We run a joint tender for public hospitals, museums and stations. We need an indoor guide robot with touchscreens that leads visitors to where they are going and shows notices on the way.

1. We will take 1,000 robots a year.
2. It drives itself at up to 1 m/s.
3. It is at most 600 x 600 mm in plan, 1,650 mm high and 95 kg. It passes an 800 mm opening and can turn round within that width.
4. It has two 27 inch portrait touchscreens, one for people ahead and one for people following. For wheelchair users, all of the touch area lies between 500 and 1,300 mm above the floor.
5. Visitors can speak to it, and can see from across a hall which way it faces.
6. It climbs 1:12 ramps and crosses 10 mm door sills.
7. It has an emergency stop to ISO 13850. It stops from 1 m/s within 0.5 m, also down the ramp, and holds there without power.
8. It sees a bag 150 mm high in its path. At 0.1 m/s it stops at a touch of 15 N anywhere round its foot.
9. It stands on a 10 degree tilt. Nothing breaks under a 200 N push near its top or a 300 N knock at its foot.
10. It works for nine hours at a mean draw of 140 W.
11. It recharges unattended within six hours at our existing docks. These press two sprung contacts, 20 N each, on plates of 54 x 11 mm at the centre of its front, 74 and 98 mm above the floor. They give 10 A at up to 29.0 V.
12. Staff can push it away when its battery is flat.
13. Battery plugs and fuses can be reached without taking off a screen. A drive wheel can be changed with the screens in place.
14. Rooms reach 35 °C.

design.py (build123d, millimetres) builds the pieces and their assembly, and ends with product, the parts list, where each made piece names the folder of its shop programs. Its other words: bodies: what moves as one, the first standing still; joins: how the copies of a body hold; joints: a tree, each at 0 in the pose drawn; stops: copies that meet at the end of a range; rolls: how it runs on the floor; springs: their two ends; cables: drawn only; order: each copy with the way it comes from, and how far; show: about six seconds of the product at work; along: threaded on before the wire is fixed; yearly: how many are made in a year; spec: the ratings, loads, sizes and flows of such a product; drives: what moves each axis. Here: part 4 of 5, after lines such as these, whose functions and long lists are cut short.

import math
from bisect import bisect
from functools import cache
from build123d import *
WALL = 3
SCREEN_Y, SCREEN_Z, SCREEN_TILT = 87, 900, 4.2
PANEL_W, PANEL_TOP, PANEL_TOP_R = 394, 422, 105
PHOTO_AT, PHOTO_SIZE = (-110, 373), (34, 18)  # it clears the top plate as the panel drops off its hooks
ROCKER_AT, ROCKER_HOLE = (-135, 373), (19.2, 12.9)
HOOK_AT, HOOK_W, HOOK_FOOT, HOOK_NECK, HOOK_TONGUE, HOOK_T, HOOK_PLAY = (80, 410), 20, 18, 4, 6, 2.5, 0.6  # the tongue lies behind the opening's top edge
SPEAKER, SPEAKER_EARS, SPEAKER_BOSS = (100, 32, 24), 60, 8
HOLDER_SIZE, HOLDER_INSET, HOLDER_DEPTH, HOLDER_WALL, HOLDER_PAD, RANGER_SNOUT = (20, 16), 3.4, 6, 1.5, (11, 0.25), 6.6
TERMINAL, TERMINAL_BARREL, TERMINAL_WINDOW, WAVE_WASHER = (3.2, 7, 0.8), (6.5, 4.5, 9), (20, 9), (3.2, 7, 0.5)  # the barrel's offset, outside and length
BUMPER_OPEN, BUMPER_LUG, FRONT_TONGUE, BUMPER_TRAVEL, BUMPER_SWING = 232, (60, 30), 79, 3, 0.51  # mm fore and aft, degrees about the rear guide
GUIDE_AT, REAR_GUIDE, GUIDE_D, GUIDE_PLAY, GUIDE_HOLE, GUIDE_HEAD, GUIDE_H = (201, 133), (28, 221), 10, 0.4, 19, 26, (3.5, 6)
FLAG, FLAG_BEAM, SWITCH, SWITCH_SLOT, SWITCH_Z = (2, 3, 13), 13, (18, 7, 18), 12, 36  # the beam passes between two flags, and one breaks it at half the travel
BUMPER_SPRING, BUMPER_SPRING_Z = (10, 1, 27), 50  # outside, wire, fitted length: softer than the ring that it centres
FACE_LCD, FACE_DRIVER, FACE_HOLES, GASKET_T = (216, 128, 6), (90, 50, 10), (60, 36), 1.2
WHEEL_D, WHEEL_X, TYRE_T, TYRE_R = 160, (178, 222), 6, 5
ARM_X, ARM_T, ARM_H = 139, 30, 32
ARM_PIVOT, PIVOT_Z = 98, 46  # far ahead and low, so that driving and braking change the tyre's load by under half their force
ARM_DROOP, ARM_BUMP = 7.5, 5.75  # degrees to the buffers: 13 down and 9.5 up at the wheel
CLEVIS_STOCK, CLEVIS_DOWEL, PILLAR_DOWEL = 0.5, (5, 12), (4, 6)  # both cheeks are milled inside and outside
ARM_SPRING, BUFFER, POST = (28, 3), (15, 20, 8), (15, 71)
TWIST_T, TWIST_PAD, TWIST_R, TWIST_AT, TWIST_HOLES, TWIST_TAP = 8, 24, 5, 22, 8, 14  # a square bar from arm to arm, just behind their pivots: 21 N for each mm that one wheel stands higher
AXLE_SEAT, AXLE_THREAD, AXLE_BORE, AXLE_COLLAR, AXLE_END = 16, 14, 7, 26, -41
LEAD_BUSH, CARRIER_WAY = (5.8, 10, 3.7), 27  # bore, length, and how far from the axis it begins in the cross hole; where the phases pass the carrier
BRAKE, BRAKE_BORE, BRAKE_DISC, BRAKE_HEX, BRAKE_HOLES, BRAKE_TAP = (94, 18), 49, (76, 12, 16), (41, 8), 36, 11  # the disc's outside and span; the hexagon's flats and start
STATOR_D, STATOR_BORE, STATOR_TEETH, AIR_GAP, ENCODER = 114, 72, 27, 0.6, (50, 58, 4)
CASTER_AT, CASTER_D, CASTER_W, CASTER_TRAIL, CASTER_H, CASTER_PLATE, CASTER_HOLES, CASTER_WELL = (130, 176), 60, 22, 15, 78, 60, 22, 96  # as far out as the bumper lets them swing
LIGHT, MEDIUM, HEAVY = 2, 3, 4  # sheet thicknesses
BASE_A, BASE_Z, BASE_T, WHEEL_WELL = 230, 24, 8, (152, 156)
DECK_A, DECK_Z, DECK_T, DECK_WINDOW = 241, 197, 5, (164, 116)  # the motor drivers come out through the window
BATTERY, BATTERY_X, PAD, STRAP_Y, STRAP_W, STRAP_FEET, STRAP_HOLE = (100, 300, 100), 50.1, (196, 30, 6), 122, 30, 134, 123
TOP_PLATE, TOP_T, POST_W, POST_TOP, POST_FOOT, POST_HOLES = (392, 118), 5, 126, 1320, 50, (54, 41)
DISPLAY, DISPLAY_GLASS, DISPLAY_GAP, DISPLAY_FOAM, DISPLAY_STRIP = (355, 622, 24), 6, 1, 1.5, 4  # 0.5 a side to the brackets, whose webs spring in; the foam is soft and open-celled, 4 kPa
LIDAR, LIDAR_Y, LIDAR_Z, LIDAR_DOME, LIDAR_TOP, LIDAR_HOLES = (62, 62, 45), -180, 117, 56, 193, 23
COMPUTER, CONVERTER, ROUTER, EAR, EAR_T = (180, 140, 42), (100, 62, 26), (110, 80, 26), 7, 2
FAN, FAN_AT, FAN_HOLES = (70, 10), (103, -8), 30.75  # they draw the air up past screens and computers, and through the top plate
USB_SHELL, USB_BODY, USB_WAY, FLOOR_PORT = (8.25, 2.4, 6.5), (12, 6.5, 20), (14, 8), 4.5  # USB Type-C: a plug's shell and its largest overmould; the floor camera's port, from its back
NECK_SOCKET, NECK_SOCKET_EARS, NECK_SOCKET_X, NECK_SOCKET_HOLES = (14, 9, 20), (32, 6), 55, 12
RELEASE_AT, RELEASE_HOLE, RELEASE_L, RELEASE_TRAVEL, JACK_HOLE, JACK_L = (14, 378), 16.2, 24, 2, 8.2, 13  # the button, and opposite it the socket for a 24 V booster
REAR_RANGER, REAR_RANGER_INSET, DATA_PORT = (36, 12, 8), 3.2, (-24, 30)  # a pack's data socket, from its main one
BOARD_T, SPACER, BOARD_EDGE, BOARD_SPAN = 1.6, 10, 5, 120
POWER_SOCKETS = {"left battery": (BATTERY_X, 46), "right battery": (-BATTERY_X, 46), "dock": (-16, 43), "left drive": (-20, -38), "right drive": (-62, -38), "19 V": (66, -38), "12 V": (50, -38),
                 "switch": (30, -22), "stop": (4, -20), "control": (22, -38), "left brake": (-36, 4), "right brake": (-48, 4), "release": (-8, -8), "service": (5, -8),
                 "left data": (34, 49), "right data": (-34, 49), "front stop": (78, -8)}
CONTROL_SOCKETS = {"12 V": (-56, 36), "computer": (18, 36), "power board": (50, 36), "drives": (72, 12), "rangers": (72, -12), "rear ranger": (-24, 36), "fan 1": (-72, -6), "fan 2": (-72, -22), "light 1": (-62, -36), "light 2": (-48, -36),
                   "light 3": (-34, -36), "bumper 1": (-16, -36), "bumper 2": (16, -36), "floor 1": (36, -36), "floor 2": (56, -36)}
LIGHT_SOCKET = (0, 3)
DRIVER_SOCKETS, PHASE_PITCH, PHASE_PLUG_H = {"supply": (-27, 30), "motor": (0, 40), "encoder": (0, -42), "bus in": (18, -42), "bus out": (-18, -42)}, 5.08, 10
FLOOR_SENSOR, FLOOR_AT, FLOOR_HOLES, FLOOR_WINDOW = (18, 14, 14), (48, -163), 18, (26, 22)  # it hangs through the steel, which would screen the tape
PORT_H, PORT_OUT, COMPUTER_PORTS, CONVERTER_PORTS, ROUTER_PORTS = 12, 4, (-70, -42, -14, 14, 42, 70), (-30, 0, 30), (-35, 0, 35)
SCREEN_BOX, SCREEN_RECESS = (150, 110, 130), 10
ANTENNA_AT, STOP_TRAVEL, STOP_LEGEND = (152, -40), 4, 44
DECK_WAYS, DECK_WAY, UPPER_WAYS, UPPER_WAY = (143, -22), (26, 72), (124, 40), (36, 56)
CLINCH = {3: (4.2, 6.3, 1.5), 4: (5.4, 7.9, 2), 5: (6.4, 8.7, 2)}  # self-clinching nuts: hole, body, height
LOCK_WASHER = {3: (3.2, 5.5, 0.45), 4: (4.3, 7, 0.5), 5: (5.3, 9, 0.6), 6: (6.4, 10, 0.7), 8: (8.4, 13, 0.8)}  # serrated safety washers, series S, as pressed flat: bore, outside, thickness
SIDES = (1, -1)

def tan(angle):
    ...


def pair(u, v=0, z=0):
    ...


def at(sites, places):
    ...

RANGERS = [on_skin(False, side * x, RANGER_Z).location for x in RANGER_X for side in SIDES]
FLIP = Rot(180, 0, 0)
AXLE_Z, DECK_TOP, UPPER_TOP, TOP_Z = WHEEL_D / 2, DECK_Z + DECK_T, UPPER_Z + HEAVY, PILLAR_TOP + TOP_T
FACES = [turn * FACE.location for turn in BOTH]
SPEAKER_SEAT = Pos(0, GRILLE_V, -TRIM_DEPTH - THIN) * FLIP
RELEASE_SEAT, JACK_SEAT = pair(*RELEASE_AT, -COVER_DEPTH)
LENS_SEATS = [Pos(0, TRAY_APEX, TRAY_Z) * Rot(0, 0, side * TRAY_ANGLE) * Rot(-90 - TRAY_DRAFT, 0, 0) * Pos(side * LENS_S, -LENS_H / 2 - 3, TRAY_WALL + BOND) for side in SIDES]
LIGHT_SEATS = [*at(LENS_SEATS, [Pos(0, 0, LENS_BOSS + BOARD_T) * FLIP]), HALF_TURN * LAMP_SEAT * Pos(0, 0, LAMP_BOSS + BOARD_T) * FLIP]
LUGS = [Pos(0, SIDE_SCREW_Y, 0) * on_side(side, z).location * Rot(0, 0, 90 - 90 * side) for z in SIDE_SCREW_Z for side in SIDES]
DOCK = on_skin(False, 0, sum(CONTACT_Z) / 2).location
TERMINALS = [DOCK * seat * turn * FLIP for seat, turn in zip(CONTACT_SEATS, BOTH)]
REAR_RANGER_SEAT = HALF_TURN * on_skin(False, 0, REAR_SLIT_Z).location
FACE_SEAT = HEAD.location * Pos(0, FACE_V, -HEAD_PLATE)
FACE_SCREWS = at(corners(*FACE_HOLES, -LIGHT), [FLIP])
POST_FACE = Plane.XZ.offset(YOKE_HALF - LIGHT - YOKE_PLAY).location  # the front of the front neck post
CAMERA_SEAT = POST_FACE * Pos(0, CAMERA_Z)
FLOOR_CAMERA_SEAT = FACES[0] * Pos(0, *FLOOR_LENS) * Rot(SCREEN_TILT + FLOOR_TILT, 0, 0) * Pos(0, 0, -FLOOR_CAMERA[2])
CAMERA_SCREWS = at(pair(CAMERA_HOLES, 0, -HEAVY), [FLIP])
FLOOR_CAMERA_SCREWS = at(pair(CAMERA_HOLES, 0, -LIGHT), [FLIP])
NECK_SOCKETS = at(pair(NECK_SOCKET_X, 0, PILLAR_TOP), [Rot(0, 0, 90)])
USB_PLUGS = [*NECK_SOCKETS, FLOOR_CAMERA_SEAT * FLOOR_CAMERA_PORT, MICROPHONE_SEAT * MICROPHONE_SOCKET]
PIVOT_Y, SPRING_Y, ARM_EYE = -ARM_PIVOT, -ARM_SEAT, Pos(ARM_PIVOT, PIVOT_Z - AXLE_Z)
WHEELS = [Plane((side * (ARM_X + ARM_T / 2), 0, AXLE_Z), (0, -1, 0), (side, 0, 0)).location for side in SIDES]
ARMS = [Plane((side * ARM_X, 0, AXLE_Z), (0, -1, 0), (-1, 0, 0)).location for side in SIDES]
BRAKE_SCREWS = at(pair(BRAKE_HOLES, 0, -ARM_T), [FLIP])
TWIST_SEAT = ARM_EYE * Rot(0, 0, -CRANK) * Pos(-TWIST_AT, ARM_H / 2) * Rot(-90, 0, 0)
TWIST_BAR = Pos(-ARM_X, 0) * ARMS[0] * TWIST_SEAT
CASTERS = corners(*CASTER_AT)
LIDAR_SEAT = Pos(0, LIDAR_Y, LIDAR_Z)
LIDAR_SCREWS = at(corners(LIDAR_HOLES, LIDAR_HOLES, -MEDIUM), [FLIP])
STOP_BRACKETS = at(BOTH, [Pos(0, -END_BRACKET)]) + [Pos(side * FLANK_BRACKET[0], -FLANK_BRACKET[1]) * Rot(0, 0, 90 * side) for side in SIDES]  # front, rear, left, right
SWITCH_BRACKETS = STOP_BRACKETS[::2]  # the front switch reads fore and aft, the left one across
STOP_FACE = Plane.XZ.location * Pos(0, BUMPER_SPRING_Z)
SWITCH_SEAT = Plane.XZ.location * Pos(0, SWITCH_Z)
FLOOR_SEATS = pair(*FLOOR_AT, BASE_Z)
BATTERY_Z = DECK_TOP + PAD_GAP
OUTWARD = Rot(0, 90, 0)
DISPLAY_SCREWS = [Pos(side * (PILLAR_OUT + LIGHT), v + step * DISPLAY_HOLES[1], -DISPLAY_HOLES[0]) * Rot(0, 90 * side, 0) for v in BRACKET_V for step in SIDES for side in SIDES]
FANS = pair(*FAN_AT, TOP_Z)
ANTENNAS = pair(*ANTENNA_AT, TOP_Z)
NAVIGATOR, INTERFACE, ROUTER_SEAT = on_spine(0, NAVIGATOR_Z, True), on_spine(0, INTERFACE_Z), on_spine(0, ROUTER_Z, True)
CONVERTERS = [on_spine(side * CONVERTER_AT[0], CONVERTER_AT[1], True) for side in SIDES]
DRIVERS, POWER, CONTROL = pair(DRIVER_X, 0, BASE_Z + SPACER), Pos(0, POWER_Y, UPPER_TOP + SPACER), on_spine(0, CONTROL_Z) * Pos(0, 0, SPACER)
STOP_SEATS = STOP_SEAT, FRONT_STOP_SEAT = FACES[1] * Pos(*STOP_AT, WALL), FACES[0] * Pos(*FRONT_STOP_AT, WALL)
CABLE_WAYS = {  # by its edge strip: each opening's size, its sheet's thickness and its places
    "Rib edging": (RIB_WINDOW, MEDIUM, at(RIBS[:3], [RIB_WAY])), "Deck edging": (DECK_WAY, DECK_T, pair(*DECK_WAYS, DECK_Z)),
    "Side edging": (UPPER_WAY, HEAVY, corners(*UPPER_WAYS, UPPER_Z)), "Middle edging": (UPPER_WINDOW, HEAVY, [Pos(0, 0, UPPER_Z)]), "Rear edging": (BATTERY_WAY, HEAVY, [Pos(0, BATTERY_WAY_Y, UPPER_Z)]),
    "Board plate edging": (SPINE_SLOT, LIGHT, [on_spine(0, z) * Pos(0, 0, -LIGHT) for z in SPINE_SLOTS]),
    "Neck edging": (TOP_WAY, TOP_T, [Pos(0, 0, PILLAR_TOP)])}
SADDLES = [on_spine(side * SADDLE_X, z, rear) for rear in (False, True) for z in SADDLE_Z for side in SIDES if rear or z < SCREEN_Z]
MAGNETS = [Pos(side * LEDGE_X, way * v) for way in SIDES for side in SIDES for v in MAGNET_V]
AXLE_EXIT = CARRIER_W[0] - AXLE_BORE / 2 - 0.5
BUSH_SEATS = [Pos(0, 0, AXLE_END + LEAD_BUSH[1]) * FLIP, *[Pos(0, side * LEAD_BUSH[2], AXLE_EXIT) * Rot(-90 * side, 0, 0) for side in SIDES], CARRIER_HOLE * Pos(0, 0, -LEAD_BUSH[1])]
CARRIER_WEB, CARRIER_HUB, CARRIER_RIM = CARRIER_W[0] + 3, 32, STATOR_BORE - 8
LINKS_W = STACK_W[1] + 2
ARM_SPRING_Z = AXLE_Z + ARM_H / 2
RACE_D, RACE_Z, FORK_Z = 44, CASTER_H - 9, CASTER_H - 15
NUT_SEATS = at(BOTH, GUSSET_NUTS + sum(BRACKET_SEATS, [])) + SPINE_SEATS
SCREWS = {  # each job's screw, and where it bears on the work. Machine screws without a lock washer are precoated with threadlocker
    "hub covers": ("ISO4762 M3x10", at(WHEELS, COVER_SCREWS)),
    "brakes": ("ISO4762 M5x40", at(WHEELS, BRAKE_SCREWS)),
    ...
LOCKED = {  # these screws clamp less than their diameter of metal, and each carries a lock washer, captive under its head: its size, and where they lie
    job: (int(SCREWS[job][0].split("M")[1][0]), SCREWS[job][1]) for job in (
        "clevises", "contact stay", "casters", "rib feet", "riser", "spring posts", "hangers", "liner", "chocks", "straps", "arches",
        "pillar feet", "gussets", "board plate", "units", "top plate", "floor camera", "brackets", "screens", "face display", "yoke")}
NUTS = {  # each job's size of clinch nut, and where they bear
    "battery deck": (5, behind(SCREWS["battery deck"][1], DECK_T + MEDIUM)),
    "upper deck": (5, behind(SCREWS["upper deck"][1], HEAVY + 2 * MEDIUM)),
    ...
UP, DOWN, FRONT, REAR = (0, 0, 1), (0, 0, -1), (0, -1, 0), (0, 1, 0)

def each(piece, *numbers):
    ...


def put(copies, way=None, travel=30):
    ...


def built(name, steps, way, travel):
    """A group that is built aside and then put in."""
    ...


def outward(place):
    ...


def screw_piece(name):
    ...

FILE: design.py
def share(jobs, job, piece, part, parts):
    """The copies and places of a job's screws or nuts, or of one of its equal parts."""
    name, places = jobs[job]
    before = sum(len(others) for kind, others in list(jobs.values())[:list(jobs).index(job)] if kind == name)
    count = len(places) // parts
    return [(f"{piece}-{before + k + 1}", places[k]) for k in range(part * count, (part + 1) * count)]


def screws_of(job, part=0, parts=1):
    return share(SCREWS, job, screw_piece(SCREWS[job][0]), part, parts)


def nuts_of(job, part=0, parts=1):
    return share(NUTS, job, f"Clinch nut M{NUTS[job][0]}", part, parts)


def by_ways(items, travel):
    ways = {}
    for copy, place in items:
        ways.setdefault(tuple(round(value, 5) + 0 for value in outward(place)), []).append(copy)
    return [put(copies, way, travel) for way, copies in ways.items()]


def drive(job, part=0, parts=1):
    washers = share(LOCKED, job, f"Lock washer M{LOCKED[job][0]}", part, parts) if job in LOCKED else []
    return by_ways(washers, 5) + by_ways(screws_of(job, part, parts), float(SCREWS[job][0].split("x")[1]) + 2)


def fit_nuts(job, part=0, parts=1):
    return by_ways(nuts_of(job, part, parts), 9)


def edged(*names):
    return [step for name in names for step in by_ways([(f"{name}-{k}", place) for k, place in enumerate(CABLE_WAYS[name][2], 1)], 10)]


def plug_in(k):
    return put(f"USB plug-{k}", outward(USB_PLUGS[k - 1]), 14)


def neck_plug(k):
    """From behind, over the fan, and down between the neck posts."""
    return {"put": [f"USB plug-{k}"], "path": [[0, 0, 28], [SIDES[k - 1] * 45, 0, 0], [0, 100, 0]]}


def magnets_of(k):
    return each("Magnet", *range((k - 1) * len(MAGNETS) + 1, k * len(MAGNETS) + 1))


def grommets_of(k):
    return each("Lead grommet", *range((k - 1) * len(BUSH_SEATS) + 1, k * len(BUSH_SEATS) + 1))


def wheel_steps(k):
    """Wheel, brake and arm are one module. With bumper, hanger, spring and twist bar off and the pin out, it leaves the finished robot sideways."""
    out, back = (SIDES[k - 1], 0, 0), (-SIDES[k - 1], 0, 0)
    bushes, grommets = each("Pivot bush", 2 * k - 1, 2 * k), [put(copy, outward(WHEELS[k - 1] * seat), 14) for copy, seat in zip(grommets_of(k), BUSH_SEATS)]
    return [*built(f"wheel {k}", [
        put(f"Axle-{k}"), *grommets[:3], put(f"Stator key-{k}", FRONT, 10), put(f"Stator carrier-{k}", out), grommets[3], put(f"Encoder head-{k}", back), put([f"Stator-{k}", f"Stator winding-{k}"], out, 45),
        *built(f"hub {k}", [put(f"Hub-{k}"), put(f"Tyre-{k}", out, 50), put(f"Magnet ring-{k}", back, 40), put([f"Hub bearing inner ring-{k}", f"Hub bearing outer ring-{k}"], back, 45)], out, 50),
        *built(f"cover {k}", [put(f"Hub cover-{k}"), put([f"Cover bearing inner ring-{k}", f"Cover bearing outer ring-{k}"], out), put(f"Encoder ring-{k}", out), put(f"Shaft seal-{k}", back)], back, 85),
        *drive("hub covers", k - 1, 2), put(f"Axle sleeve-{k}", back, 70), put([f"Brake body-{k}", f"Brake disc-{k}"], back, 65), put(f"Arm key-{k}", FRONT, 10),
        *built(f"arm {k}", [put(f"Swing arm-{k}"), put(bushes[0], (1, 0, 0)), put(bushes[1], (-1, 0, 0)), put(f"Rubber buffer-{2 * k - 1}", UP), put(f"Rubber buffer-{2 * k}", DOWN)], back, 50),
        put(f"Axle washer-{k}", back), put(f"Axle nut-{k}", back), *drive("brakes", k - 1, 2)], UP, 120), put(f"Pivot pin-{k}", back, 55), put(f"Pivot clip-{k}", FRONT, 20)]


def bridge_steps(k, casters):
    return built(f"bridge {k}", [put(f"Caster bridge-{k}"), *[put([f"Caster plate-{n}", f"Caster fork-{n}", f"Caster wheel-{n}"], DOWN, 60) for n in casters], *drive("casters", k - 1, 2)], UP, 90)


def pillar_steps(k):
    """Its dowels are pressed in while it lies on the anvil."""
    return built(f"pillar {k}", [put(f"Pillar-{k}"), put(each("Pillar dowel", 3 * k - 2, 3 * k - 1, 3 * k), (SIDES[k - 1], 0, 0), 10)], UP, 30)


def stop_steps(k):
    way = outward(STOP_BRACKETS[k - 1] * STOP_FACE)
    switch = [put(f"Bumper switch-{k // 2 + 1}", way), *drive("bumper switches", k // 2, 2)] if k in (1, 3) else []
    return built(f"bumper stop {k}", [put(f"Bumper bracket-{k}"), *switch, *drive("spring guides", k - 1, 4), put(f"Bumper spring-{k}", way)], UP, 50)


def light_steps(k, lens):
    return [put(lens), put(f"Light board-{k}", outward(LIGHT_SEATS[k - 1] * FLIP), 15), *drive("light boards", k - 1, 3)]


def panel_steps(k, name, fittings):
    """A panel hangs by two hooks, is drawn flat by its magnets and locked by two screws. Unscrewed, it swings out at the foot, drops off the hooks and comes out under the head."""
    back, side = outward(FACES[k - 1] * FLIP), SIDES[k - 1]
    steps = [put(f"{name}-1"), put(magnets_of(k) + each("Panel hook", 2 * k - 1, 2 * k), back, 10), put(f"Slot trim-{k}", back), put(f"Speaker-{k}", back), *drive("speakers", k - 1, 2), *fittings]
    swing = {"at": tuple((FACES[k - 1] * Pos(0, PANEL_TOP)).position), "axis": (1, 0, 0), "angle": -3 * side}
    path = [[0, -0.7 * side, -HOOK_TONGUE - 1], [0, -14 * side, 0], [0, -20 * side, -13], [0, -200 * side, 0]]
    return [{"group": name.lower(), "steps": steps}, {"put": ["@" + name.lower()], "turn": swing, "path": path}, *drive("panels", k - 1, 2)]

def nutted(sheet, job, k, copies, way, travel):
    """A sheet piece gets its share of a job's clinch nuts, and is put in."""
    return built(sheet.lower().replace("-", " "), [put(sheet), *fit_nuts(job, k - 1, copies)], way, travel)


BRACKETS = {"Lower screen bracket": "lower brackets", "Upper screen bracket": "upper brackets", "Panel bracket": "panel brackets"}  # and the job of their clinch nuts
ORDER = [
    put("Base plate-1"), put(each("Clevis dowel", 1, 2, 3, 4), UP), put(each("Clevis"), UP), *drive("clevises"),
    *[step for k in (1, 2) for step in built(f"bumper {k}", [put(f"Bumper-{k}"), put(f"Bumper cushion-{k}", DOWN, 40)], UP, 50)], put(each("Bumper link"), UP), *drive("bumper links"), put(each("Guide bush", 1, 2, 3, 4, 5), UP), *drive("bumper guides"),
    *[step for k in (1, 2, 3, 4) for step in stop_steps(k)], *drive("bumper brackets"), put(each("Magnetic floor sensor"), UP), *drive("floor sensors"),
    *wheel_steps(1), *wheel_steps(2), put("Twist bar-1", outward(TWIST_BAR)), *drive("twist bar"),
    *bridge_steps(1, (3, 4)), *bridge_steps(2, (1, 2)), *drive("caster bridges"), put("Contact stay-1", UP), *drive("contact stay"),
    *[step for k in (1, 2, 3, 4) for step in nutted(f"Rib-{k}", "battery deck", k, 4, UP, 180)], *drive("rib feet"), *edged("Rib edging"),
    put(each("Spacer", *range(1, 9)), UP), put(each("Motor driver"), UP, 180), *drive("drivers"),
    *built("lidar", [put("Lidar riser-1"), put("Lidar-1", UP), *drive("lidar")], UP, 60), *drive("riser"),
    *built("battery deck", [put("Battery deck-1"), *edged("Deck edging"), put(each("Skirt hanger"), DOWN), *drive("hangers"), *built("liner", [
        put("Slot liner-1"), *[step for k in (1, 2) for step in built(f"light {k}", light_steps(k, f"Front lens-{k}"), outward(LENS_SEATS[k - 1]), 30)]], DOWN, 40),
        put(each("Liner sleeve", 1, 2, 3, 4), DOWN, 10), *drive("liner")], UP, 120),
    *drive("battery deck"), put(each("Arm spring"), UP, 110),
    *[step for k in (1, 2) for step in built(f"spring cap {k}", [put(f"Spring cap-{k}"), put(f"Spring post-{k}", DOWN), *drive("spring posts", k - 1, 2)], UP, 75)], *drive("spring caps"),
    *[step for k, way in ((1, FRONT), (2, REAR)) for step in built(f"chock {k}", [put(f"Battery chock-{k}"), put(f"Side pad-{4 + k}", way)], UP, 30)], *drive("chocks"),
    put(each("Battery pad", 1, 3), UP), put("Battery-1", UP), put("Battery-2", UP),
    *[step for k in (1, 2) for step in built(f"strap {k}", [
        put(f"Battery strap-{k}"), put(f"Battery pad-{2 * k}", DOWN), put(f"Side pad-{2 * k - 1}", (-1, 0, 0)), put(f"Side pad-{2 * k}", (1, 0, 0))], UP, 120)], *drive("straps"),
    *[step for k in (1, 2) for step in nutted(f"Arch-{k}", "upper deck", k, 2, UP, 30)], *drive("arches"),
    *built("column", [put("Upper deck-1"), *edged("Side edging", "Middle edging", "Rear edging"), *pillar_steps(1), *pillar_steps(2), *drive("pillar feet"), put(each("Slot nut", *range(1, len(NUT_SEATS) + 1)), UP, 900),
                      put("Gusset-1", (1, 0, 0)), put("Gusset-2", (-1, 0, 0)), *drive("gussets")], UP, 60), *drive("upper deck"),
    *built("board plate", [put("Board plate-1"), *fit_nuts("units"), *fit_nuts("control board"), *edged("Board plate edging")], REAR, 80), *drive("board plate"),
    *by_ways([(f"Cable saddle-{k}", place) for k, place in enumerate(SADDLES, 1)], 30),
    put(each("Spacer", *range(9, 15)), UP), put("Power board-1", UP), *drive("power board"), put(each("Spacer", *range(15, 21)), FRONT), put("Control board-1", FRONT), *drive("control board"),
    put(["Navigation computer-1", "Router-1", "Converter 19 V-1", "Converter 12 V-1"], REAR, 50), put("Interface computer-1", FRONT, 50), *drive("units"),
    *built("top plate", [put("Top plate-1"), put(each("Neck socket"), DOWN), *drive("neck sockets")], UP, 30), *drive("top plate"), *edged("Neck edging"), put(each("Antenna"), UP),
    put(each("Fan frame") + each("Fan rotor"), UP), put(each("Fan guard"), UP), *drive("fans"),
    *built("depth camera", [put("Neck post-1"), put("Depth camera-1", outward(POST_FACE)), *drive("depth camera")], FRONT, 60), *built("rear post", [put("Neck post-2"), put(each("Cable bush"), FRONT, 10)], REAR, 60),
    *built("floor camera", [put("Camera bracket-1"), put("Floor camera-1", outward(FLOOR_CAMERA_SEAT)), *drive("floor camera")], FRONT, 40),
    *built("release", [put("Service bracket-1"), *fit_nuts("service cover"), put(["Release switch-1", "Release button-1"], outward(FACES[1])), put("Service jack-1", outward(FACES[1])),
                       put(["Release nut-1", "Jack nut-1"], outward(FACES[1] * FLIP))], REAR, 40), *drive("neck posts"), plug_in(3),
    *[step for sheet, job in BRACKETS.items() for k in (1, 2) for step in nutted(f"{sheet}-{k}", job, k, 2, (SIDES[k - 1], 0, 0), 40)], *drive("brackets"),
    *[put([f"Screen glass-{k}", f"Screen chassis-{k}"], outward(FACES[k - 1]), 40) for k in (1, 2)], *drive("screens"),
    *[put(f"Screen gasket-{k}", outward(FACES[k - 1]), 10) for k in (1, 2)],
    *built("front shell", [put("Front column shell-1"), put("Side lap-1", (-1, 0, 0)), put("Side lap-2", (1, 0, 0)), put("Waist lap-1", DOWN)], FRONT, 260),
    *built("rear shell", [put("Rear column shell-1"), put("Waist lap-2", DOWN)], REAR, 260), *drive("column shells"),
    *built("front skirt", [  # the skirts go on after the shells: four screws free the rear one, and bare the packs and their plugs
        put("Front skirt-1"), *[put(f"Skirt lug-{k + 1}", outward(place * FLIP)) for k, place in enumerate(LUGS)],
        *[put(f"{piece}-{k + 1}", outward(place * FLIP), 15) for piece in ("Sensor holder", "Range sensor") for k, place in enumerate(RANGERS)],
        *built("contacts", [put("Contact holder-1"), put(each("Charging contact"), outward(DOCK)), *drive("contacts"),
                            *[put(each(piece), outward(DOCK * FLIP), 15) for piece in ("Ring terminal", "Terminal washer")], *drive("terminals")], outward(DOCK * FLIP), 20)], FRONT, 300),
    *built("rear skirt", [put("Rear skirt-1"), put("Rear range sensor-1", FRONT), *built("rear lamp", light_steps(3, "Rear lens-1"), FRONT, 30)], REAR, 280), *drive("skirts"),
    *built("head", [
        put("Head shell-1"),
        *built("face", [put("Head bracket-1"), *fit_nuts("head"), put(["Face display-1", "Microphone array-1"], outward(FACE_SEAT)), *drive("face display"), plug_in(4), put(["Face gasket-1", "Microphone gasket-1"], outward(FACE_SEAT)),
                        put("Head bezel-1", outward(FACE_SEAT)), *drive("head bezel"), put("Face window-1", outward(FACE_SEAT))], outward(FACE_SEAT), 140),
        put("Neck collar-1", DOWN), put("Neck yoke-1", DOWN, 45), *drive("head")], UP, 80), *drive("yoke"), neck_plug(1), neck_plug(2),
    *panel_steps(1, "Front panel", [put(["Camera window-1", "Photo camera-1"], outward(FACES[0] * FLIP)), put("Stop legend-2", outward(FRONT_STOP_SEAT)),
                                    put(["Stop switch-2", "Stop button-2"], outward(FRONT_STOP_SEAT), 50), put("Stop nut-2", outward(FRONT_STOP_SEAT * FLIP), 45)]),
    *panel_steps(2, "Rear panel", [put(["Stop legend-1", "Power switch-1"], outward(STOP_SEAT)), put(["Stop switch-1", "Stop button-1"], outward(STOP_SEAT), 50), put("Stop nut-1", outward(STOP_SEAT * FLIP), 45)]),
    put("Service cover-1", outward(FACES[1])), *drive("service cover")]


# ---------------------------------------------------------------- cables
BEND = 3.6  # radius, in diameters


def socket(seat, place, du=0):
    """A plug on a board: where its cable ends, and how far that runs straight."""
    return seat * Pos(place[0] + du, place[1], BOARD_T), 18


def port(seat, size, u, side):
    return seat * Pos(u, side * (size[1] / 2 + PORT_OUT), PORT_H) * Rot(-90 * side, 0, 0), 6


def rounded_way(points, radius):
    """Points and directions along a line of straights whose corners are bent."""
    points = [b for a, b in zip([None, *points], points) if a is None or (b - a).length > 0.01]
    ways = [(b - a).normalized() for a, b in zip(points, points[1:])]
    through = [(points[0], ways[0])]
    for corner, before, after in zip(points[1:], ways, ways[1:]):
        reach = radius * tan(before.get_angle(after) / 2)
        through += [(corner - before * reach, before), (corner + after * reach, after)] * (reach > 0.05)
    through.append((points[-1], ways[-1]))
    return [(point, way) for k, (point, way) in enumerate(through) if k == 0 or (point - through[k - 1][0]).length > 0.5]


def course(start, way, end):
    """From plug to plug, square to the frame: each word runs to a coordinate, a bare letter to that of the far plug."""
    near, far = ((place * Pos(0, 0, straight)).position for place, straight in (start, end))
    points = [start[0].position, near]
    for word in way.split():
        points.append(Vector(*(here if axis != word[0] else float(word[1:] or there) for axis, here, there in zip("xyz", points[-1], far))))
    return [*points, far, end[0].position]


def cable(d, colour, *runs):
    """Each run is a body and the points that are fast on it; between two runs the cable hangs free."""
    through = [[body, [round(value, 2) for value in point], [round(value, 4) for value in way]] for body, points in runs for point, way in rounded_way(points, BEND * d)]
    return {"d": d, "finish": f"{colour} rubber", "through": through}


def laid(d, colours, points):
    """One cable, or two wires side by side in the room of one."""
    if "/" not in colours:
        return [cable(d, colours, ("frame", points))]
    return [cable(d / 2 - 0.1, colour, ("frame", [point + Vector(1, 1, 1) * side * d / 5.5 for point in points])) for colour, side in zip(colours.split("/"), SIDES)]


def power(name, du=0):
    return socket(POWER, POWER_SOCKETS[name], du)


def control(name):
    return socket(CONTROL, CONTROL_SOCKETS[name])


def driver(k, name, du=0):
    return socket(DRIVERS[k], DRIVER_SOCKETS[name], du)


def navigator(k, side):
    return port(NAVIGATOR, COMPUTER, COMPUTER_PORTS[k], side)


def interface(k, side):
    return port(INTERFACE, COMPUTER, COMPUTER_PORTS[k], side)


def router(k, side):
    return port(ROUTER_SEAT, ROUTER, ROUTER_PORTS[k], side)


def converter(volts, k, side):
    return port(CONVERTERS[volts == 12], CONVERTER, CONVERTER_PORTS[k], side)


def screen(k, u):
    return FACES[k] * Pos(u, SCREEN_BOX[2] - SCREEN_BOX[1] / 2, 4 - DISPLAY[2]) * Rot(90, 0, 0), 14


def ranger(k, u):
    return RANGERS[k] * Pos(u, 0, -HOLDER_INSET - HOLDER_WALL - HOLDER_DEPTH) * FLIP, 10


def light(k):
    return LIGHT_SEATS[k] * Pos(*LIGHT_SOCKET, -2.4) * Rot(90, 0, 0), 16


def usb(k):
    return USB_PLUGS[k - 1] * Pos(0, 0, USB_BODY[2]), 4


def neck_socket(k):
    return NECK_SOCKETS[k - 1] * Pos(0, 0, -NECK_SOCKET[2]) * FLIP, 4


def battery(side, u=0, v=0):
    return Pos(side * BATTERY_X + u, BATTERY[1] / 2 + PORT_OUT, BATTERY_Z + BATTERY[2] / 2 + v) * Rot(-90, 0, 0), 8


def contact(k):
    return TERMINALS[k] * Pos(TERMINAL_BARREL[0], 0, TERMINAL_BARREL[2]), 2


def bumper_switch(k):
    return SWITCH_BRACKETS[k] * SWITCH_SEAT * Pos(-SWITCH[0] / 2, 0, SWITCH[2] / 2) * Rot(0, -90, 0), 10


def fan(k):
    return FANS[k] * Pos(-SIDES[k] * FAN[0] / 2, -2, FAN[1] / 2) * Rot(0, -90 * SIDES[k], 0), 10


def motor_lead(k, d, colour, plug, across, up, plug_h=0):
    """From the driver in a loop to the swinging axle, through its bore and its cross hole: up to the encoder, or through the carrier to the winding's links, 4 mm clear of all that turns."""
    inside = [(up, AXLE_END - 4), (up, AXLE_EXIT)] + ([(CARRIER_HUB / 2 + 3, AXLE_EXIT)] if up > 0 else [(-CARRIER_WAY, AXLE_EXIT), (-CARRIER_WAY, LINKS_W), (-STATOR_BORE / 2 - 7.2, LINKS_W)])
    return cable(d, colour, ("frame", [plug[0].position + (0, 0, z) for z in (plug_h, 36)]), (f"{HANDS[k + 1]} arm", [(WHEELS[k] * Pos(across, *point)).position for point in inside]))


def brake_lead(k, way, y):
    """From the power board through both decks, and in a loop to the front of the swinging brake."""
    outlet = WHEELS[k] * Pos(BRAKE[0] / 2, 0, BRAKE[1] / 2) * OUTWARD
    fixed = course(power(f"{HANDS[k + 1]} brake"), way, (Pos(SIDES[k] * (DECK_WAYS[0] - 2), y, DECK_Z - 30), 1))
    return cable(3, "grey", ("frame", fixed), (f"{HANDS[k + 1]} arm", [(outlet * Pos(0, 0, 14)).position + (0, 0, 14), (outlet * Pos(0, 0, 14)).position, outlet.position]))


HANDS = {1: "left", 2: "right"}  # the robot's own left is +x
CHAIN = [*range(len(RANGERS) - 2, -1, -2), *range(1, len(RANGERS), 2)]  # the range sensors from left to right
HARNESS = [  # diameter, colour, plug, way, plug
    (6, "red", battery(1), "y197 z375 y", power("left battery")),
    (6, "red", battery(-1), "y197 z375 y", power("right battery")),
    (5, "red", power("left drive"), "z372 y33 z312 y-9 x-135 z126 x y", driver(0, "supply")),
    (5, "red", power("right drive"), "z375 y x-138 z312 y-15 z132 x y", driver(1, "supply")),
    (3.5, "red", contact(1), "y-219 z153 x-150 y-15 z312 x y39 z366 y", power("dock", 2.5)),
    (3.5, "black", contact(0), "y-219 z159 x-147 y-21 z309 x-57 z339 y45 z366 y84 x y", power("dock", -2.5)),
    (4.5, "red", power("19 V"), "z369 x102 z330 y x", converter(19, 2, -1)),
    (4.5, "red", power("12 V"), "z393 x z357 y", converter(12, 0, -1)),
    (4, "orange", converter(19, 2, 1), "z468 x114 z555 x", navigator(3, -1)),
    (4, "orange", converter(19, 0, 1), "z468 y48 x138 y18 z744 x72 y x", interface(4, -1)),
    (4, "yellow", converter(12, 1, 1), "z468 x-138 z944 x y", screen(0, -30)),
    (4, "yellow", converter(12, 2, 1), "z468 y45 x-132 y15 z940 x y", screen(1, 30)),
    (3, "yellow", converter(12, 0, 1), "z472 x-126 z856 x-12 z940 x", router(2, -1)),
    (3.5, "yellow", converter(12, 2, -1), "z345 x y-45 z", control("12 V")),
    (5.5, "black", interface(2, 1), "z945 y z903 x", screen(0, 30)),
    (5.5, "black", interface(5, 1), "z969 x z927 y", screen(1, -20)),
    (4, "black", interface(4, 1), "z944 y36 x114 y6 z1184 x", neck_socket(1)),
    (3, "black", interface(0, 1), "z936 y30 x-111 y5 z1184 x", neck_socket(2)),
    (4, "black", usb(1), "z1316 x z1384", (FACE_SEAT * Pos(0, 0, -FACE_DRIVER[2]) * FLIP, 6)),
    (3, "black", usb(2), "z1316 x-6 z1462", usb(4)),
    (3, "black", interface(1, 1), "z936 y33 z999 x-135 y10 z1212 x-22 z1271 x", (FACES[0] * Pos(*PHOTO_AT, -12) * FLIP, 4)),
    (4, "blue", interface(3, 1), "z939 y45 x45 y x", router(1, -1)),
    (4, "blue", navigator(0, 1), "z756 y-21 x114 z939 x y", router(0, -1)),
    (3.5, "black", navigator(1, 1), "z830 y47 x120 y21 z1200 y-5 x20 z x78 y", usb(3)),
    (3.5, "black", navigator(4, 1), "z844 y48 x126 y10 z1206 x26 z x", (CAMERA_SEAT * FLIP, 5)),
    (4, "black", navigator(4, -1), "z556 y-21 x-138 z316 y-51 z y-84 x", (LIDAR_SEAT * Pos(0, LIDAR[1] / 2 + PORT_OUT, 20) * Rot(-90, 0, 0), 6)),
    (3.5, "black", navigator(0, -1), "z555 y-15 x114 y-45 x z", control("computer")),
    (3, "grey", interface(2, -1), "z708 x-114 z470 y-50 z x", (FACES[0] * SPEAKER_SEAT * Pos(-14, 0, SPEAKER[2]), 4)),
    (3, "grey", interface(0, -1), "z741 y12 x-120 z480 y50 z x", (FACES[1] * SPEAKER_SEAT * Pos(14, 0, SPEAKER[2]), 4)),
    (2, "black", router(0, 1), "z1161 x114 z1218 y x", (ANTENNAS[0] * Pos(0, 0, -TOP_T) * FLIP, 6)),
    (2, "black", interface(1, -1), "z744 y6 x-114 z1190 y-20 z1218 y x", (ANTENNAS[1] * Pos(0, 0, -TOP_T) * FLIP, 6)),
    (4.5, "red", (STOP_SEAT * Pos(0, 0, -38) * FLIP, 4), "y-36 x-90 y6 x-28 z1203 x-126 z472 x y", power("stop")),
    (3.5, "red", (FRONT_STOP_SEAT * Pos(0, 0, -38) * FLIP, 4), "y36 x80 y-5.5 x33 z1205.5 x134 z337 y z372 x", power("front stop")),
    (3, "grey", (FACES[1] * Pos(*ROCKER_AT, WALL - 17) * FLIP, 4), "y-15 x90 y9 x31 z1212 x135 z368 x y", power("switch")),
    (4, "grey", (FACES[1] * RELEASE_SEAT * Pos(0, 0, -RELEASE_L) * FLIP, 4), "y9 z1194 x-108 z492 y57 z390 y x", power("release")),
    (3, "grey", (FACES[1] * JACK_SEAT * Pos(0, 0, -JACK_L) * FLIP, 4), "y10 z1194 x108 z492 y57 z390 y x", power("service")),
    (3, "violet", battery(1, *DATA_PORT), "y180 x4 z375 y x", power("left data")),
    (3, "violet", battery(-1, *DATA_PORT), "y180 x z375 y", power("right data")),
    (2.5, "grey", control("rear ranger"), "y-39 z327 y186 z x", (REAR_RANGER_SEAT * Pos(0, 0, -REAR_RANGER_INSET - REAR_RANGER[2]) * FLIP, 4)),
    (4.5, "grey", control("power board"), "y-54 x90 z339 y36 x z378 y", power("control")),
    (3, "violet", control("drives"), "y x135 z114 y-18 x y", driver(0, "bus in")),
    (3, "violet", driver(0, "bus out"), "z66 x", driver(1, "bus in")),
    (2.5, "grey", control("rangers"), "y-39 x132.5 z123 y-81 x z", ranger(0, 0)),
    (2.5, "grey", ranger(0, -4), "y-216 x", ranger(1, 4)),
    (2.5, "grey", control("bumper 1"), "y-45 z330 x135 z114 y x z", bumper_switch(1)),
    (2.5, "grey", control("bumper 2"), "y-45 x51 z336 x138 z129 y-120 x z66 y", bumper_switch(0)),
    (2.5, "grey", control("floor 1"), "y-42 x54 y-66 x135 y-48 z117 y-108 x39 z75 y x", (FLOOR_SEATS[1] * Pos(0, 0, FLOOR_SENSOR[2] - BASE_T), 4)),
    (2.5, "grey", control("floor 2"), "y-45 x138 y-66 z435 y-48 z159 y-108 x21 z66 y x", (FLOOR_SEATS[0] * Pos(0, 0, FLOOR_SENSOR[2] - BASE_T), 4)),
    (3, "red/black", control("light 1"), "y-45 z330 x-111 z306 x-141 z156 x-117 y x", light(1)),
    (3, "red/black", control("light 2"), "y-51 z336 y-21 z312 x y-48 z156 y", light(0)),
    (3, "red/black", control("light 3"), "y-42 z429 y-3 z309 x-135 z126 x-27 y x", light(2)),
    (2.5, "black", control("fan 1"), "y-39 x-108 y z1188 x28 z", fan(0)),
    (2.5, "black", control("fan 2"), "y-39 x-111 y z1200 x-28 z", fan(1)),
]

# Rails: packs, 25 V (21 to 29.4), 6 mm cables to the power board; each has a 20 A fuse and an ideal diode each way, so that neither feeds the other or the contacts
#        dock, a charger of 10 A up to 29.0 V (4.14 V a cell), two 3.5 mm wires from the contacts, 15 A fuse, and a relay that the dock itself pulls in: a flat or switched-off robot charges
#        a comparator that the dock feeds keeps that relay open over 29.25 V; the controller ends the charge on the packs' data
#        drives, 25 V, held to 16 A in all by the drivers, 15 A fuse, two stop relays in series with a precharge resistor across the second, a 5 mm cable to each motor driver
#        brakes, 25 V 2 x 0.65 A, 3 A fuse and brake relay behind the first stop relay, a 3 mm cable to each
#        19 V 5 A and 12 V 10 A from the converters, 7.5 A fuses behind the main relay, which the power switch closes
#        5 V 2 A and 3.3 V on the control board; 12 V, 5 V and 3.3 V on each motor driver
# Wheel motors: 5 A rated, 11 A peak; three 0.75 mm2 cores from the driver's bridge through the axle
# Release button: lifts the brakes only while it is held, from the packs or a 24 V booster in the service jack, through a 3 A fuse and both stop buttons. Its other contact opens both stop channels
# Packs: voltage, current and temperature over the CAN bus, a 3 mm lead each; a divider behind each fuse
# Hall sensors and wheel encoders: one lead from each driver. The drivers hang on the control board's CAN bus
# Stop buttons, front and rear in series on the power board: fused at 1 A; two normally closed contacts of each button lie each in the coil of one stop relay. The second also drops the brake relay and the PERMIT line, which shuts both bridges off
# Heartbeat: the control board holds each relay's coil in through a charge pump of its own, and at each start it tries the stop relays one by one
# The leads to the black panels have a loop, and are unplugged with the panel a hand's breadth off
# Range sensors (I2C chain, four cores), rear range sensor, bumper switches, floor sensors, lights and fans: a socket each on the control board
# Within 0.5 m of anything, and in reverse, it creeps at 0.1 m/s, which the bumper's travel and cushion take up. It crosses sills forward
# The head's two leads are plugged into the top plate after the head is on, with the black panels off
# Lidar, depth camera, floor camera and control board: USB to the navigation computer (19 V)
# Touchscreens (12 V), face, microphones, speakers and Wi-Fi antenna: interface computer (19 V)
# Router (12 V): Ethernet to both computers, and the LTE antenna
CABLES = [lead for d, colours, *run in HARNESS for lead in laid(d, colours, course(*run))]
CABLES += [cable(2.5, "grey", ("frame", course(ranger(a, -4), "", ranger(b, 4)))) for a, b in zip(CHAIN, CHAIN[1:]) if a != 0]
for k, side in enumerate(SIDES):
    CABLES += [motor_lead(k, 1.6, colour, driver(k, "motor", -side * phase * PHASE_PITCH), 1.75 * phase, -0.9, PHASE_PLUG_H) for phase, colour in ((-1, "yellow"), (0, "green"), (1, "blue"))]
    CABLES.append(motor_lead(k, 2, "grey", driver(k, "encoder"), 0, 0.9))
CABLES += [brake_lead(0, "z384 y135 x114 y42 z285 y x", -21), brake_lead(1, "z384 x-114 y42 z285 y x", -30)]

# ---------------------------------------------------------------- product
WHITE, BLACK, DARK, GREEN = "#f4f4f2 plastic", "#1b1b1d plastic", "#0a0a0c plastic", "#19c86e plastic"
STEEL, ALLOY, PROFILE, PLASTIC = "mild steel S235", "aluminium 5052-H32", "aluminium 6063-T6", "PC-ABS"
MADE = {
    (PLASTIC, WHITE): ["Front column shell", "Rear column shell", "Front skirt", "Rear skirt", "Head shell", "Head bezel", "Neck collar", "Skirt lug", "Side lap", "Waist lap"],
    (PLASTIC, BLACK): ["Front panel", "Rear panel", "Service cover", "Contact holder", "Panel hook"],
    (PLASTIC, "#2a2a2c plastic"): ["Bumper"], (PLASTIC, DARK): ["Slot trim", "Slot liner", "Sensor holder"],
    ("PC", DARK): ["Face window", "Camera window"], ("PC", GREEN): ["Front lens", "Rear lens"],
    ("TPU", "dark grey plastic"): ["Tyre"], ("foam", "black foam"): ["Battery pad", "Side pad", "Microphone gasket", "Face gasket", "Screen gasket"], ("foam", "#2a2a2c rubber"): ["Bumper cushion"],
    (STEEL, "black paint"): ["Base plate", "Caster bridge", "Battery deck", "Neck post", "Neck yoke"],
    (STEEL, "zinc steel"): ["Rib", "Arch", "Gusset", "Battery strap", "Battery chock", "Bumper bracket", "Bumper link", "Head bracket", "Lower screen bracket", "Upper screen bracket",
                            "Panel bracket", "Camera bracket", "Service bracket", "Spring cap", "Skirt hanger"],
    ("galvanised steel DX51D", "zinc steel"): ["Board plate"], (ALLOY, "aluminium"): ["Upper deck", "Top plate", "Lidar riser", "Contact stay"], (PROFILE, "aluminium"): ["Pillar", "Clevis"],
    ("aluminium 6061-T6", "aluminium"): ["Hub", "Hub cover", "Stator carrier", "Swing arm", "Spring post"],
    ("steel C45", "blackened steel"): ["Axle", "Axle sleeve", "Pivot pin"], ("spring steel", "steel"): ["Arm spring", "Bumper spring"], ("free-cutting steel 11SMnPb30", "zinc steel"): ["Guide bush"],
    ("wear steel 450 HB", "blackened steel"): ["Twist bar"], ("brass C260", "nickel"): ["Charging contact"], ("FR4", "green"): ["Power board", "Control board", "Motor driver", "Light board"]}


def thread(d, pitch, place, start, end, male=False):
    """A bought piece's thread, from start to end below a place."""
    return {"male": male, "d": d, "pitch": pitch, "from": tuple((place * Pos(0, 0, -start)).position), "to": tuple((place * Pos(0, 0, -end)).position)}


def bought(name, finish, material, grams, *threads):
    return {"bought": name, "finish": finish, "material": material, "grams": grams} | ({"threads": list(threads)} if threads else {})


MOTOR = "frameless outer-rotor motor 24 V 150 W, 27 slots, 30 poles, 1.1 N m/A, with Hall sensors"
CASTER, SCREEN, FAN_UNIT = "swivel plate caster 60 mm, 15 mm offset, polyurethane, 60 kg", "27 inch open-frame touch display 12 V 30 W", "fan 70 x 10, 12 V 2 W"
STOP, SHAFT_ENCODER = "emergency stop switch 22 mm, latching, 3 NC, 24 V 3 A", "magnetic ring encoder, 4096 counts, 5 V"
BRAKE_UNIT, RELEASE = "spring-applied brake 24 V 15 W, 7 N m, 94 x 18, for a 41 mm hexagon", "momentary push button 16 mm, 1 NO and 1 NC, 24 V 3 A"
BOUGHT = {
    "Stator": bought(MOTOR, "dark grey steel", "steel", 530), "Stator winding": bought(MOTOR, "copper", "copper", 340), "Magnet ring": bought(MOTOR, "steel", "steel", 420),
    "Brake body": bought(BRAKE_UNIT, "zinc steel", "steel", 620, *[thread(5, 0.8, place, ARM_T, ARM_T + BRAKE_TAP) for place in BRAKE_SCREWS]), "Brake disc": bought(BRAKE_UNIT, "dark grey plastic", "plastic", 25),
    "Encoder ring": bought(SHAFT_ENCODER, "black plastic", "ferrite", 12), "Encoder head": bought(SHAFT_ENCODER, "green plastic", "plastic", 4),
    "Cover bearing inner ring": {"bought": "BEARING 6004"}, "Cover bearing outer ring": {"bought": "BEARING 6004"},
    "Hub bearing inner ring": {"bought": "BEARING 6003"}, "Hub bearing outer ring": {"bought": "BEARING 6003"},
    "Shaft seal": bought("radial shaft seal DIN 3760 25 x 35 x 7", "black rubber", "rubber NBR", 6),
    "Arm key": bought("parallel key DIN 6885 A 5 x 5 x 20", "steel", "steel", 4), "Stator key": bought("parallel key DIN 6885 A 5 x 5 x 10", "steel", "steel", 2),
    "Axle washer": {"bought": "ISO7089 M14"}, "Axle nut": {"bought": "ISO4035 M14x1.5"}, "Pivot clip": {"bought": "DIN6799 9"},  # the nut is set with threadlocker
    "Pivot bush": bought("flanged plain bearing 12 x 14 x 12", "bronze", "bronze", 6),
    "Rubber buffer": bought("rubber buffer 15 x 20 with M5 stud", "black rubber", "rubber NR", 8, thread(5, 0.8, Location(), 0, BUFFER[2], True)),
    "Caster plate": bought(CASTER, "zinc steel", "steel", 150), "Caster fork": bought(CASTER, "zinc steel", "steel", 120), "Caster wheel": bought(CASTER, "dark grey plastic", "plastic", 75),
    "Slot nut": bought("T-slot nut with spring ball, slot 8, M5", "zinc steel", "steel", 12, thread(5, 0.8, Location(), 0.6, 7.5)),
    "Spacer": bought("hexagon spacer M3 x 10, male and female", "brass", "brass", 2, thread(3, 0.5, Location(), 0, 5, True), thread(3, 0.5, Pos(0, 0, SPACER), 0, 6.5)),
    "Screen glass": bought(SCREEN, "#4b5ea9 plastic", "glass", 3100),
    "Screen chassis": bought(SCREEN, "zinc steel", "steel", 2900, *[thread(4, 0.7, place, LIGHT, LIGHT + 9) for place in DISPLAY_SCREWS]),
    "Face display": bought("9.2 inch LCD module with driver, USB-C 5 V 4 W", "black plastic", "glass", 330, *[thread(3, 0.5, place, LIGHT, LIGHT + 4.5) for place in FACE_SCREWS]),
    "Battery": bought("lithium-ion pack 25 V 28 Ah (700 Wh) with protection circuit, thermistor and CAN data port, UL 2271", "#27466e plastic", "plastic", 5300),
    "Navigation computer": bought("fanless embedded computer 19 V 35 W with inertial unit", "black paint", "aluminium", 1300),
    "Interface computer": bought("fanless embedded computer 19 V 25 W with audio amplifier, Wi-Fi and Bluetooth", "black paint", "aluminium", 1300),
    "Router": bought("LTE router 12 V 5 W", "grey paint", "aluminium", 260),
    "Converter 19 V": bought("DC-DC converter 24 V to 19 V, 100 W", "aluminium", "aluminium", 300), "Converter 12 V": bought("DC-DC converter 24 V to 12 V, 120 W", "aluminium", "aluminium", 300),
    "Lidar": bought("2D lidar 270 degrees, 10 m, USB 5 V 3 W", DARK, "plastic", 250, *[thread(3, 0.5, place, MEDIUM, MEDIUM + 7) for place in LIDAR_SCREWS]),
    "Depth camera": bought("RGB-D camera, USB 5 V 2 W", "#26262a plastic", "aluminium", 72, *[thread(3, 0.5, place, HEAVY, HEAVY + 5) for place in CAMERA_SCREWS]),
    "Floor camera": bought("slim depth camera, 58 degrees high, USB-C at its end, 5 V 2 W", "#26262a plastic", "aluminium", 35, *[thread(3, 0.5, place, LIGHT, LIGHT + 5) for place in FLOOR_CAMERA_SCREWS]),
    "Photo camera": bought("RGB camera module, USB 5 V 1 W", DARK, "plastic", 15), "Range sensor": bought("time-of-flight sensor module with cover window, 5 V", DARK, "plastic", 2),
    "Rear range sensor": bought("multi-zone time-of-flight sensor module with cover window, 120 degrees, 2 m, 5 V", DARK, "plastic", 5),
    "Neck socket": bought("panel-mount USB-C socket with lead", "black plastic", "plastic", 6, *[thread(3, 0.5, place, 0, NECK_SOCKET_EARS[1]) for place in pair(NECK_SOCKET_HOLES)]),
    "USB plug": bought("moulded plug of a USB-C lead", "black plastic", "plastic", 3), "Fan guard": bought("fan guard 70 mm, 2.5 mm gaps", "black plastic", "plastic", 5),
    "Release switch": bought(RELEASE, "steel", "steel", 16, thread(16, 1, Location(), 0, 12, True)), "Release button": bought(RELEASE, "steel", "steel", 3),
    "Release nut": bought("panel nut M16 x 1", "nickel", "brass", 3, thread(16, 1, Location(), -3, 0)),
    "Service jack": {"bought": "JACK 5.5x2.1"}, "Jack nut": bought("panel nut M8 x 1", "nickel", "brass", 0.6, thread(8, 1, Location(), -2, 0)),
    "Magnetic floor sensor": bought("magnetic tape sensor 5 V", "black plastic", "plastic", 10), "Bumper switch": bought("slotted photo switch 5 V, 12 mm slot", "black plastic", "plastic", 3),
    "Microphone array": bought("MEMS microphone array, USB 5 V", "green plastic", "plastic", 8), "Speaker": bought("boxed speaker 8 ohm 5 W", "black plastic", "plastic", 110),
    "Fan frame": bought(FAN_UNIT, "black plastic", "plastic", 35), "Fan rotor": bought(FAN_UNIT, "black plastic", "plastic", 20),
    "Antenna": bought("stub antenna, LTE and Wi-Fi, M6 stud", "black plastic", "plastic", 15, thread(6, 1, Location(), 0, TOP_T, True)),
    "Stop switch": bought(STOP, "black plastic", "plastic", 30, thread(22, 1, Location(), 0, 14, True)), "Stop button": bought(STOP, "#d8201a plastic", "plastic", 8),
    "Stop legend": bought("yellow stop legend ring 44 mm", "#f2b40e plastic", "plastic", 2), "Stop nut": bought("ring nut M22 x 1", "black plastic", "plastic", 2, thread(22, 1, Location(), WALL, WALL + 6)),
    "Cable bush": bought("flanged cable bush for a 14 mm hole, 10 bore", "black rubber", "rubber NBR", 0.7),
    "Lead grommet": bought("sleeve grommet 7 x 5.8 x 10", "black rubber", "rubber NBR", 0.2), "Cable saddle": bought("self-adhesive wire saddle 35 x 24", "white plastic", "plastic", 2),
    **{name: bought(f"U-section edge grommet strip for {t} mm sheet, {2 * sum(size) - 17} long", "black rubber", "rubber EPDM", round(sum(size) / 50)) for name, (size, t, _) in CABLE_WAYS.items()},
    **{f"Clinch nut M{d}": {"bought": f"CLINCH M{d}"} for d in CLINCH}, "Magnet": {"bought": "MAGNET 8x3"},
    "Liner sleeve": bought("flanged compression limiter for M4, 6 x 2.5, flange 11 x 1", "zinc steel", "steel", 0.9),
    **{f"Lock washer M{d}": bought(f"serrated safety lock washer S {d}, {bore} x {across} x {t}", "zinc steel", "spring steel", round(0.0062 * (across ** 2 - bore ** 2) * t, 2)) for d, (bore, across, t) in LOCK_WASHER.items()},
    "Ring terminal": bought("angled ring terminal M3, 2.5 mm2, tinned", "tin", "copper", 1), "Terminal washer": {"bought": "DIN137 M3"},
    "Clevis dowel": {"bought": "ISO2338 {}x{}".format(*CLEVIS_DOWEL)}, "Pillar dowel": {"bought": "ISO2338 {}x{}".format(*PILLAR_DOWEL)},
    "Power switch": {"bought": "SWITCH rocker", "finish": "black plastic"}}
PIECES = {name: {"folder": name.lower().replace(" ", "_"), "material": material, "finish": finish} for (material, finish), names in MADE.items() for name in names}
PIECES["Axle"]["threads"] = [thread(AXLE_THREAD, 1.5, Location(), -AXLE_END, ARM_T - 1, True)]
PIECES |= BOUGHT | {screw_piece(name): {"bought": name} | ({"finish": "blackened steel"} if "10642" in name or name == SCREWS["panels"][0] else {}) for name, _ in SCREWS.values()}

BODIES = {"frame": ["Base plate-1"], "bumper": each("Bumper") + each("Bumper cushion") + each("Bumper link") + [copy for copy, _ in screws_of("bumper links")],
          "stop button": ["Stop button-1"], "front stop button": ["Stop button-2"], "release button": ["Release button-1"]}

JOINTS = [
    {"name": "bumper", "type": "turn-slide", "on": "frame", "moves": "bumper", "at": (*REAR_GUIDE, BASE_Z + GUIDE_H[0] / 2), "axis": REAR, "about": UP,
     "range": {"slide": [-BUMPER_TRAVEL, BUMPER_TRAVEL], "turn": [-BUMPER_SWING, BUMPER_SWING]}},  # a push on a flank swings it about the rear guide
    {"name": "stop", "type": "slide", "on": "frame", "moves": "stop button", "at": tuple(STOP_SEAT.position), "axis": outward(STOP_SEAT * FLIP), "range": [0, STOP_TRAVEL], "holds_by": ["Stop button-1", "Stop switch-1"]},
    {"name": "front stop", "type": "slide", "on": "frame", "moves": "front stop button", "at": tuple(FRONT_STOP_SEAT.position), "axis": outward(FRONT_STOP_SEAT * FLIP), "range": [0, STOP_TRAVEL], "holds_by": ["Stop button-2", "Stop switch-2"]},
    {"name": "release", "type": "slide", "on": "frame", "moves": "release button", "at": tuple((FACES[1] * RELEASE_SEAT).position), "axis": outward(FACES[1] * FLIP), "range": [0, RELEASE_TRAVEL]}]  # its own spring returns it
STOPS = [{"joint": "bumper.slide", "at": side * BUMPER_TRAVEL, "between": [f"Bumper-{k}", f"Bumper bracket-{k}"]} for k, side in enumerate(SIDES, 1)]
STOPS += [{"joint": "bumper.turn", "at": -side * BUMPER_SWING, "between": ["Bumper-1", f"Bumper bracket-{k}"]} for k, side in enumerate(SIDES, 3)]
STOPS += [{"joint": name.lower(), "at": travel, "between": [f"{name} button-1", f"{name} switch-1"]} for name, travel in (("Stop", STOP_TRAVEL), ("Release", RELEASE_TRAVEL))]
STOPS.append({"joint": "front stop", "at": STOP_TRAVEL, "between": ["Stop button-2", "Stop switch-2"]})
SPRINGS = [{"copy": f"Bumper spring-{k}", "from": ["frame", tuple(seat.position)], "to": ["bumper", tuple((seat * Pos(0, 0, BUMPER_SPRING[2])).position)]} for k, seat in enumerate(at(STOP_BRACKETS, [STOP_FACE]), 1)]
SPRINGS.append({"copy": "Twist bar-1", **{end: [f"{HANDS[k]} arm", tuple((ARMS[k - 1] * TWIST_SEAT * Pos(0, 0, TWIST_T / 2)).position)] for k, end in ((1, "from"), (2, "to"))}})
JOINS = [[f"{piece}-{k}", f"{seat}-{k}", how] for k in (1, 2) for piece, seat, how in (  # the rim is primed, so that the tyre bonds to it
    ("Tyre", "Hub", "overmould"), ("Magnet ring", "Hub", "glue"), ("Hub bearing outer ring", "Hub", "press"), ("Cover bearing outer ring", "Hub cover", "press"), ("Shaft seal", "Hub cover", "press"),
    ("Encoder ring", "Hub cover", "glue"), ("Stator carrier", "Axle", "press"),
    ("Stator", "Stator carrier", "glue"), ("Encoder head", "Stator carrier", "glue"), ("Pivot clip", "Pivot pin", "snap"), ("Bumper cushion", "Bumper", "glue"))]
JOINS += [[f"Pivot bush-{k}", f"Swing arm-{(k + 1) // 2}", "press"] for k in (1, 2, 3, 4)] + [["Power switch-1", "Rear panel-1", "snap"]] + [[copy, "Neck post-2", "press"] for copy in each("Cable bush")]
JOINS += [[f"USB plug-{k}", socket, "press"] for k, socket in enumerate([*each("Neck socket"), "Floor camera-1", "Microphone array-1"], 1)]
JOINS += [[f"Clevis dowel-{k}", "Base plate-1", "press"] for k in (1, 2, 3, 4)] + [[f"Pillar dowel-{k + 1}", f"Pillar-{k // 3 + 1}", "press"] for k in range(6)]
JOINS += [[copy, seat, "glue"] for seat, copies in {  # solvent cement between like plastics, acrylic adhesive or tape between others
    "Front panel-1": ["Slot trim-1", "Camera window-1", "Photo camera-1", *each("Panel hook"), *magnets_of(1)], "Rear panel-1": ["Slot trim-2", *each("Panel hook", 3, 4), *magnets_of(2)],
    **{f"{seat}-{k}": grommets_of(k)[part] for k in (1, 2) for seat, part in (("Axle", slice(3)), ("Stator carrier", slice(3, 4)))},  # potted together with the leads, which that relieves
    "Board plate-1": each("Cable saddle", *range(1, len(SADDLES) + 1)),
    "Front skirt-1": each("Skirt lug", 1, 2, 3, 4) + each("Sensor holder", *range(1, len(RANGERS) + 1)) + ["Contact holder-1"], "Rear skirt-1": ["Rear lens-1", "Rear range sensor-1"],
    "Front column shell-1": [*each("Side lap"), "Waist lap-1"], "Rear column shell-1": ["Waist lap-2"], "Slot liner-1": each("Front lens"), "Microphone array-1": ["Microphone gasket-1"],
    "Head bezel-1": ["Face window-1"], "Head bracket-1": ["Microphone array-1"], "Face display-1": ["Face gasket-1"], "Battery deck-1": each("Battery pad", 1, 3),
    "Battery strap-1": ["Battery pad-2", *each("Side pad")], "Battery strap-2": ["Battery pad-4", *each("Side pad", 3, 4)], "Battery chock-1": ["Side pad-5"], "Battery chock-2": ["Side pad-6"],
    "Screen glass-1": ["Screen gasket-1"], "Screen glass-2": ["Screen gasket-2"],
    **{f"Sensor holder-{k + 1}": [f"Range sensor-{k + 1}"] for k in range(len(RANGERS))}}.items() for copy in copies]
JOINS += [[copy, f"{'Upper' if place.position.Z > SCREEN_Z else 'Lower'} screen bracket-{1 if place.position.X > 0 else 2}", "magnet"]  # they draw a panel flat between its hooks and its screws
          for copy, place in zip(magnets_of(1) + magnets_of(2), at(FACES, MAGNETS))]
JOINS += [[copy, sheet, "press"] for sheet, seated in {
    "Board plate-1": nuts_of("units") + nuts_of("control board"), "Head bracket-1": nuts_of("head"), "Service bracket-1": nuts_of("service cover"),
    **{f"Rib-{k}": nuts_of("battery deck", k - 1, 4) for k in (1, 2, 3, 4)}, **{f"Arch-{k}": nuts_of("upper deck", k - 1, 2) for k in (1, 2)},
    **{f"{sheet}-{k}": nuts_of(job, k - 1, 2) for sheet, job in BRACKETS.items() for k in (1, 2)}}.items() for copy, _ in seated]
for k, hand in HANDS.items():
    x, arm, wheel = SIDES[k - 1] * ARM_X, f"{hand} arm", f"{hand} wheel"
    BODIES[arm] = [f"{piece}-{k}" for piece in ("Swing arm", "Axle", "Axle sleeve", "Brake body", "Arm key", "Stator key", "Stator carrier", "Stator", "Stator winding", "Encoder head", "Cover bearing inner ring", "Hub bearing inner ring", "Axle washer", "Axle nut")]
    BODIES[arm] += each("Pivot bush", 2 * k - 1, 2 * k) + each("Rubber buffer", 2 * k - 1, 2 * k) + grommets_of(k) + [copy for job in ("brakes", "twist bar") for copy, _ in screws_of(job, k - 1, 2)]
    BODIES[wheel] = [f"{piece}-{k}" for piece in ("Hub", "Hub cover", "Tyre", "Brake disc", "Magnet ring", "Encoder ring", "Shaft seal", "Cover bearing outer ring", "Hub bearing outer ring")] + [copy for copy, _ in screws_of("hub covers", k - 1, 2)]
    JOINTS += [{"name": arm, "type": "hinge", "on": "frame", "moves": arm, "at": (x, PIVOT_Y, PIVOT_Z), "axis": (1, 0, 0), "range": [-ARM_DROOP, ARM_BUMP]},  # the tyre follows the floor into a hollow
               {"name": wheel, "type": "hinge", "on": arm, "moves": wheel, "at": (SIDES[k - 1] * sum(WHEEL_X) / 2, 0, AXLE_Z), "axis": (1, 0, 0)}]
    STOPS += [{"joint": arm, "at": ARM_BUMP, "between": [f"Rubber buffer-{2 * k - 1}", f"Spring post-{k}"]}, {"joint": arm, "at": -ARM_DROOP, "between": [f"Rubber buffer-{2 * k}", "Base plate-1"]}]
    SPRINGS.append({"copy": f"Arm spring-{k}", "from": [arm, (x, SPRING_Y, ARM_SPRING_Z)], "to": ["frame", (x, SPRING_Y, DECK_TOP)]})
    BODIES[f"fan {k}"] = [f"Fan rotor-{k}"]
    JOINTS.append({"name": f"fan {k}", "type": "hinge", "on": "frame", "moves": f"fan {k}", "at": tuple(FANS[k - 1].position), "axis": UP})
for k, place in enumerate(CASTERS, 1):
    BODIES |= {f"caster {k}": [f"Caster fork-{k}"], f"caster wheel {k}": [f"Caster wheel-{k}"]}
    JOINTS += [{"name": f"swivel {k}", "type": "hinge", "on": "frame", "moves": f"caster {k}", "at": tuple(place.position + (0, 0, RACE_Z)), "axis": UP},
               {"name": f"caster wheel {k}", "type": "hinge", "on": f"caster {k}", "moves": f"caster wheel {k}", "at": tuple(place.position + (0, CASTER_TRAIL, CASTER_D / 2)), "axis": (1, 0, 0)}]
TOP_SPEED, RATED_TORQUE, PEAK_TORQUE = 1000, 5.5, 12  # mm a second, N m
PUSH_Z = 1434  # the push on the head is a case for strength: standing free, the robot tilts first
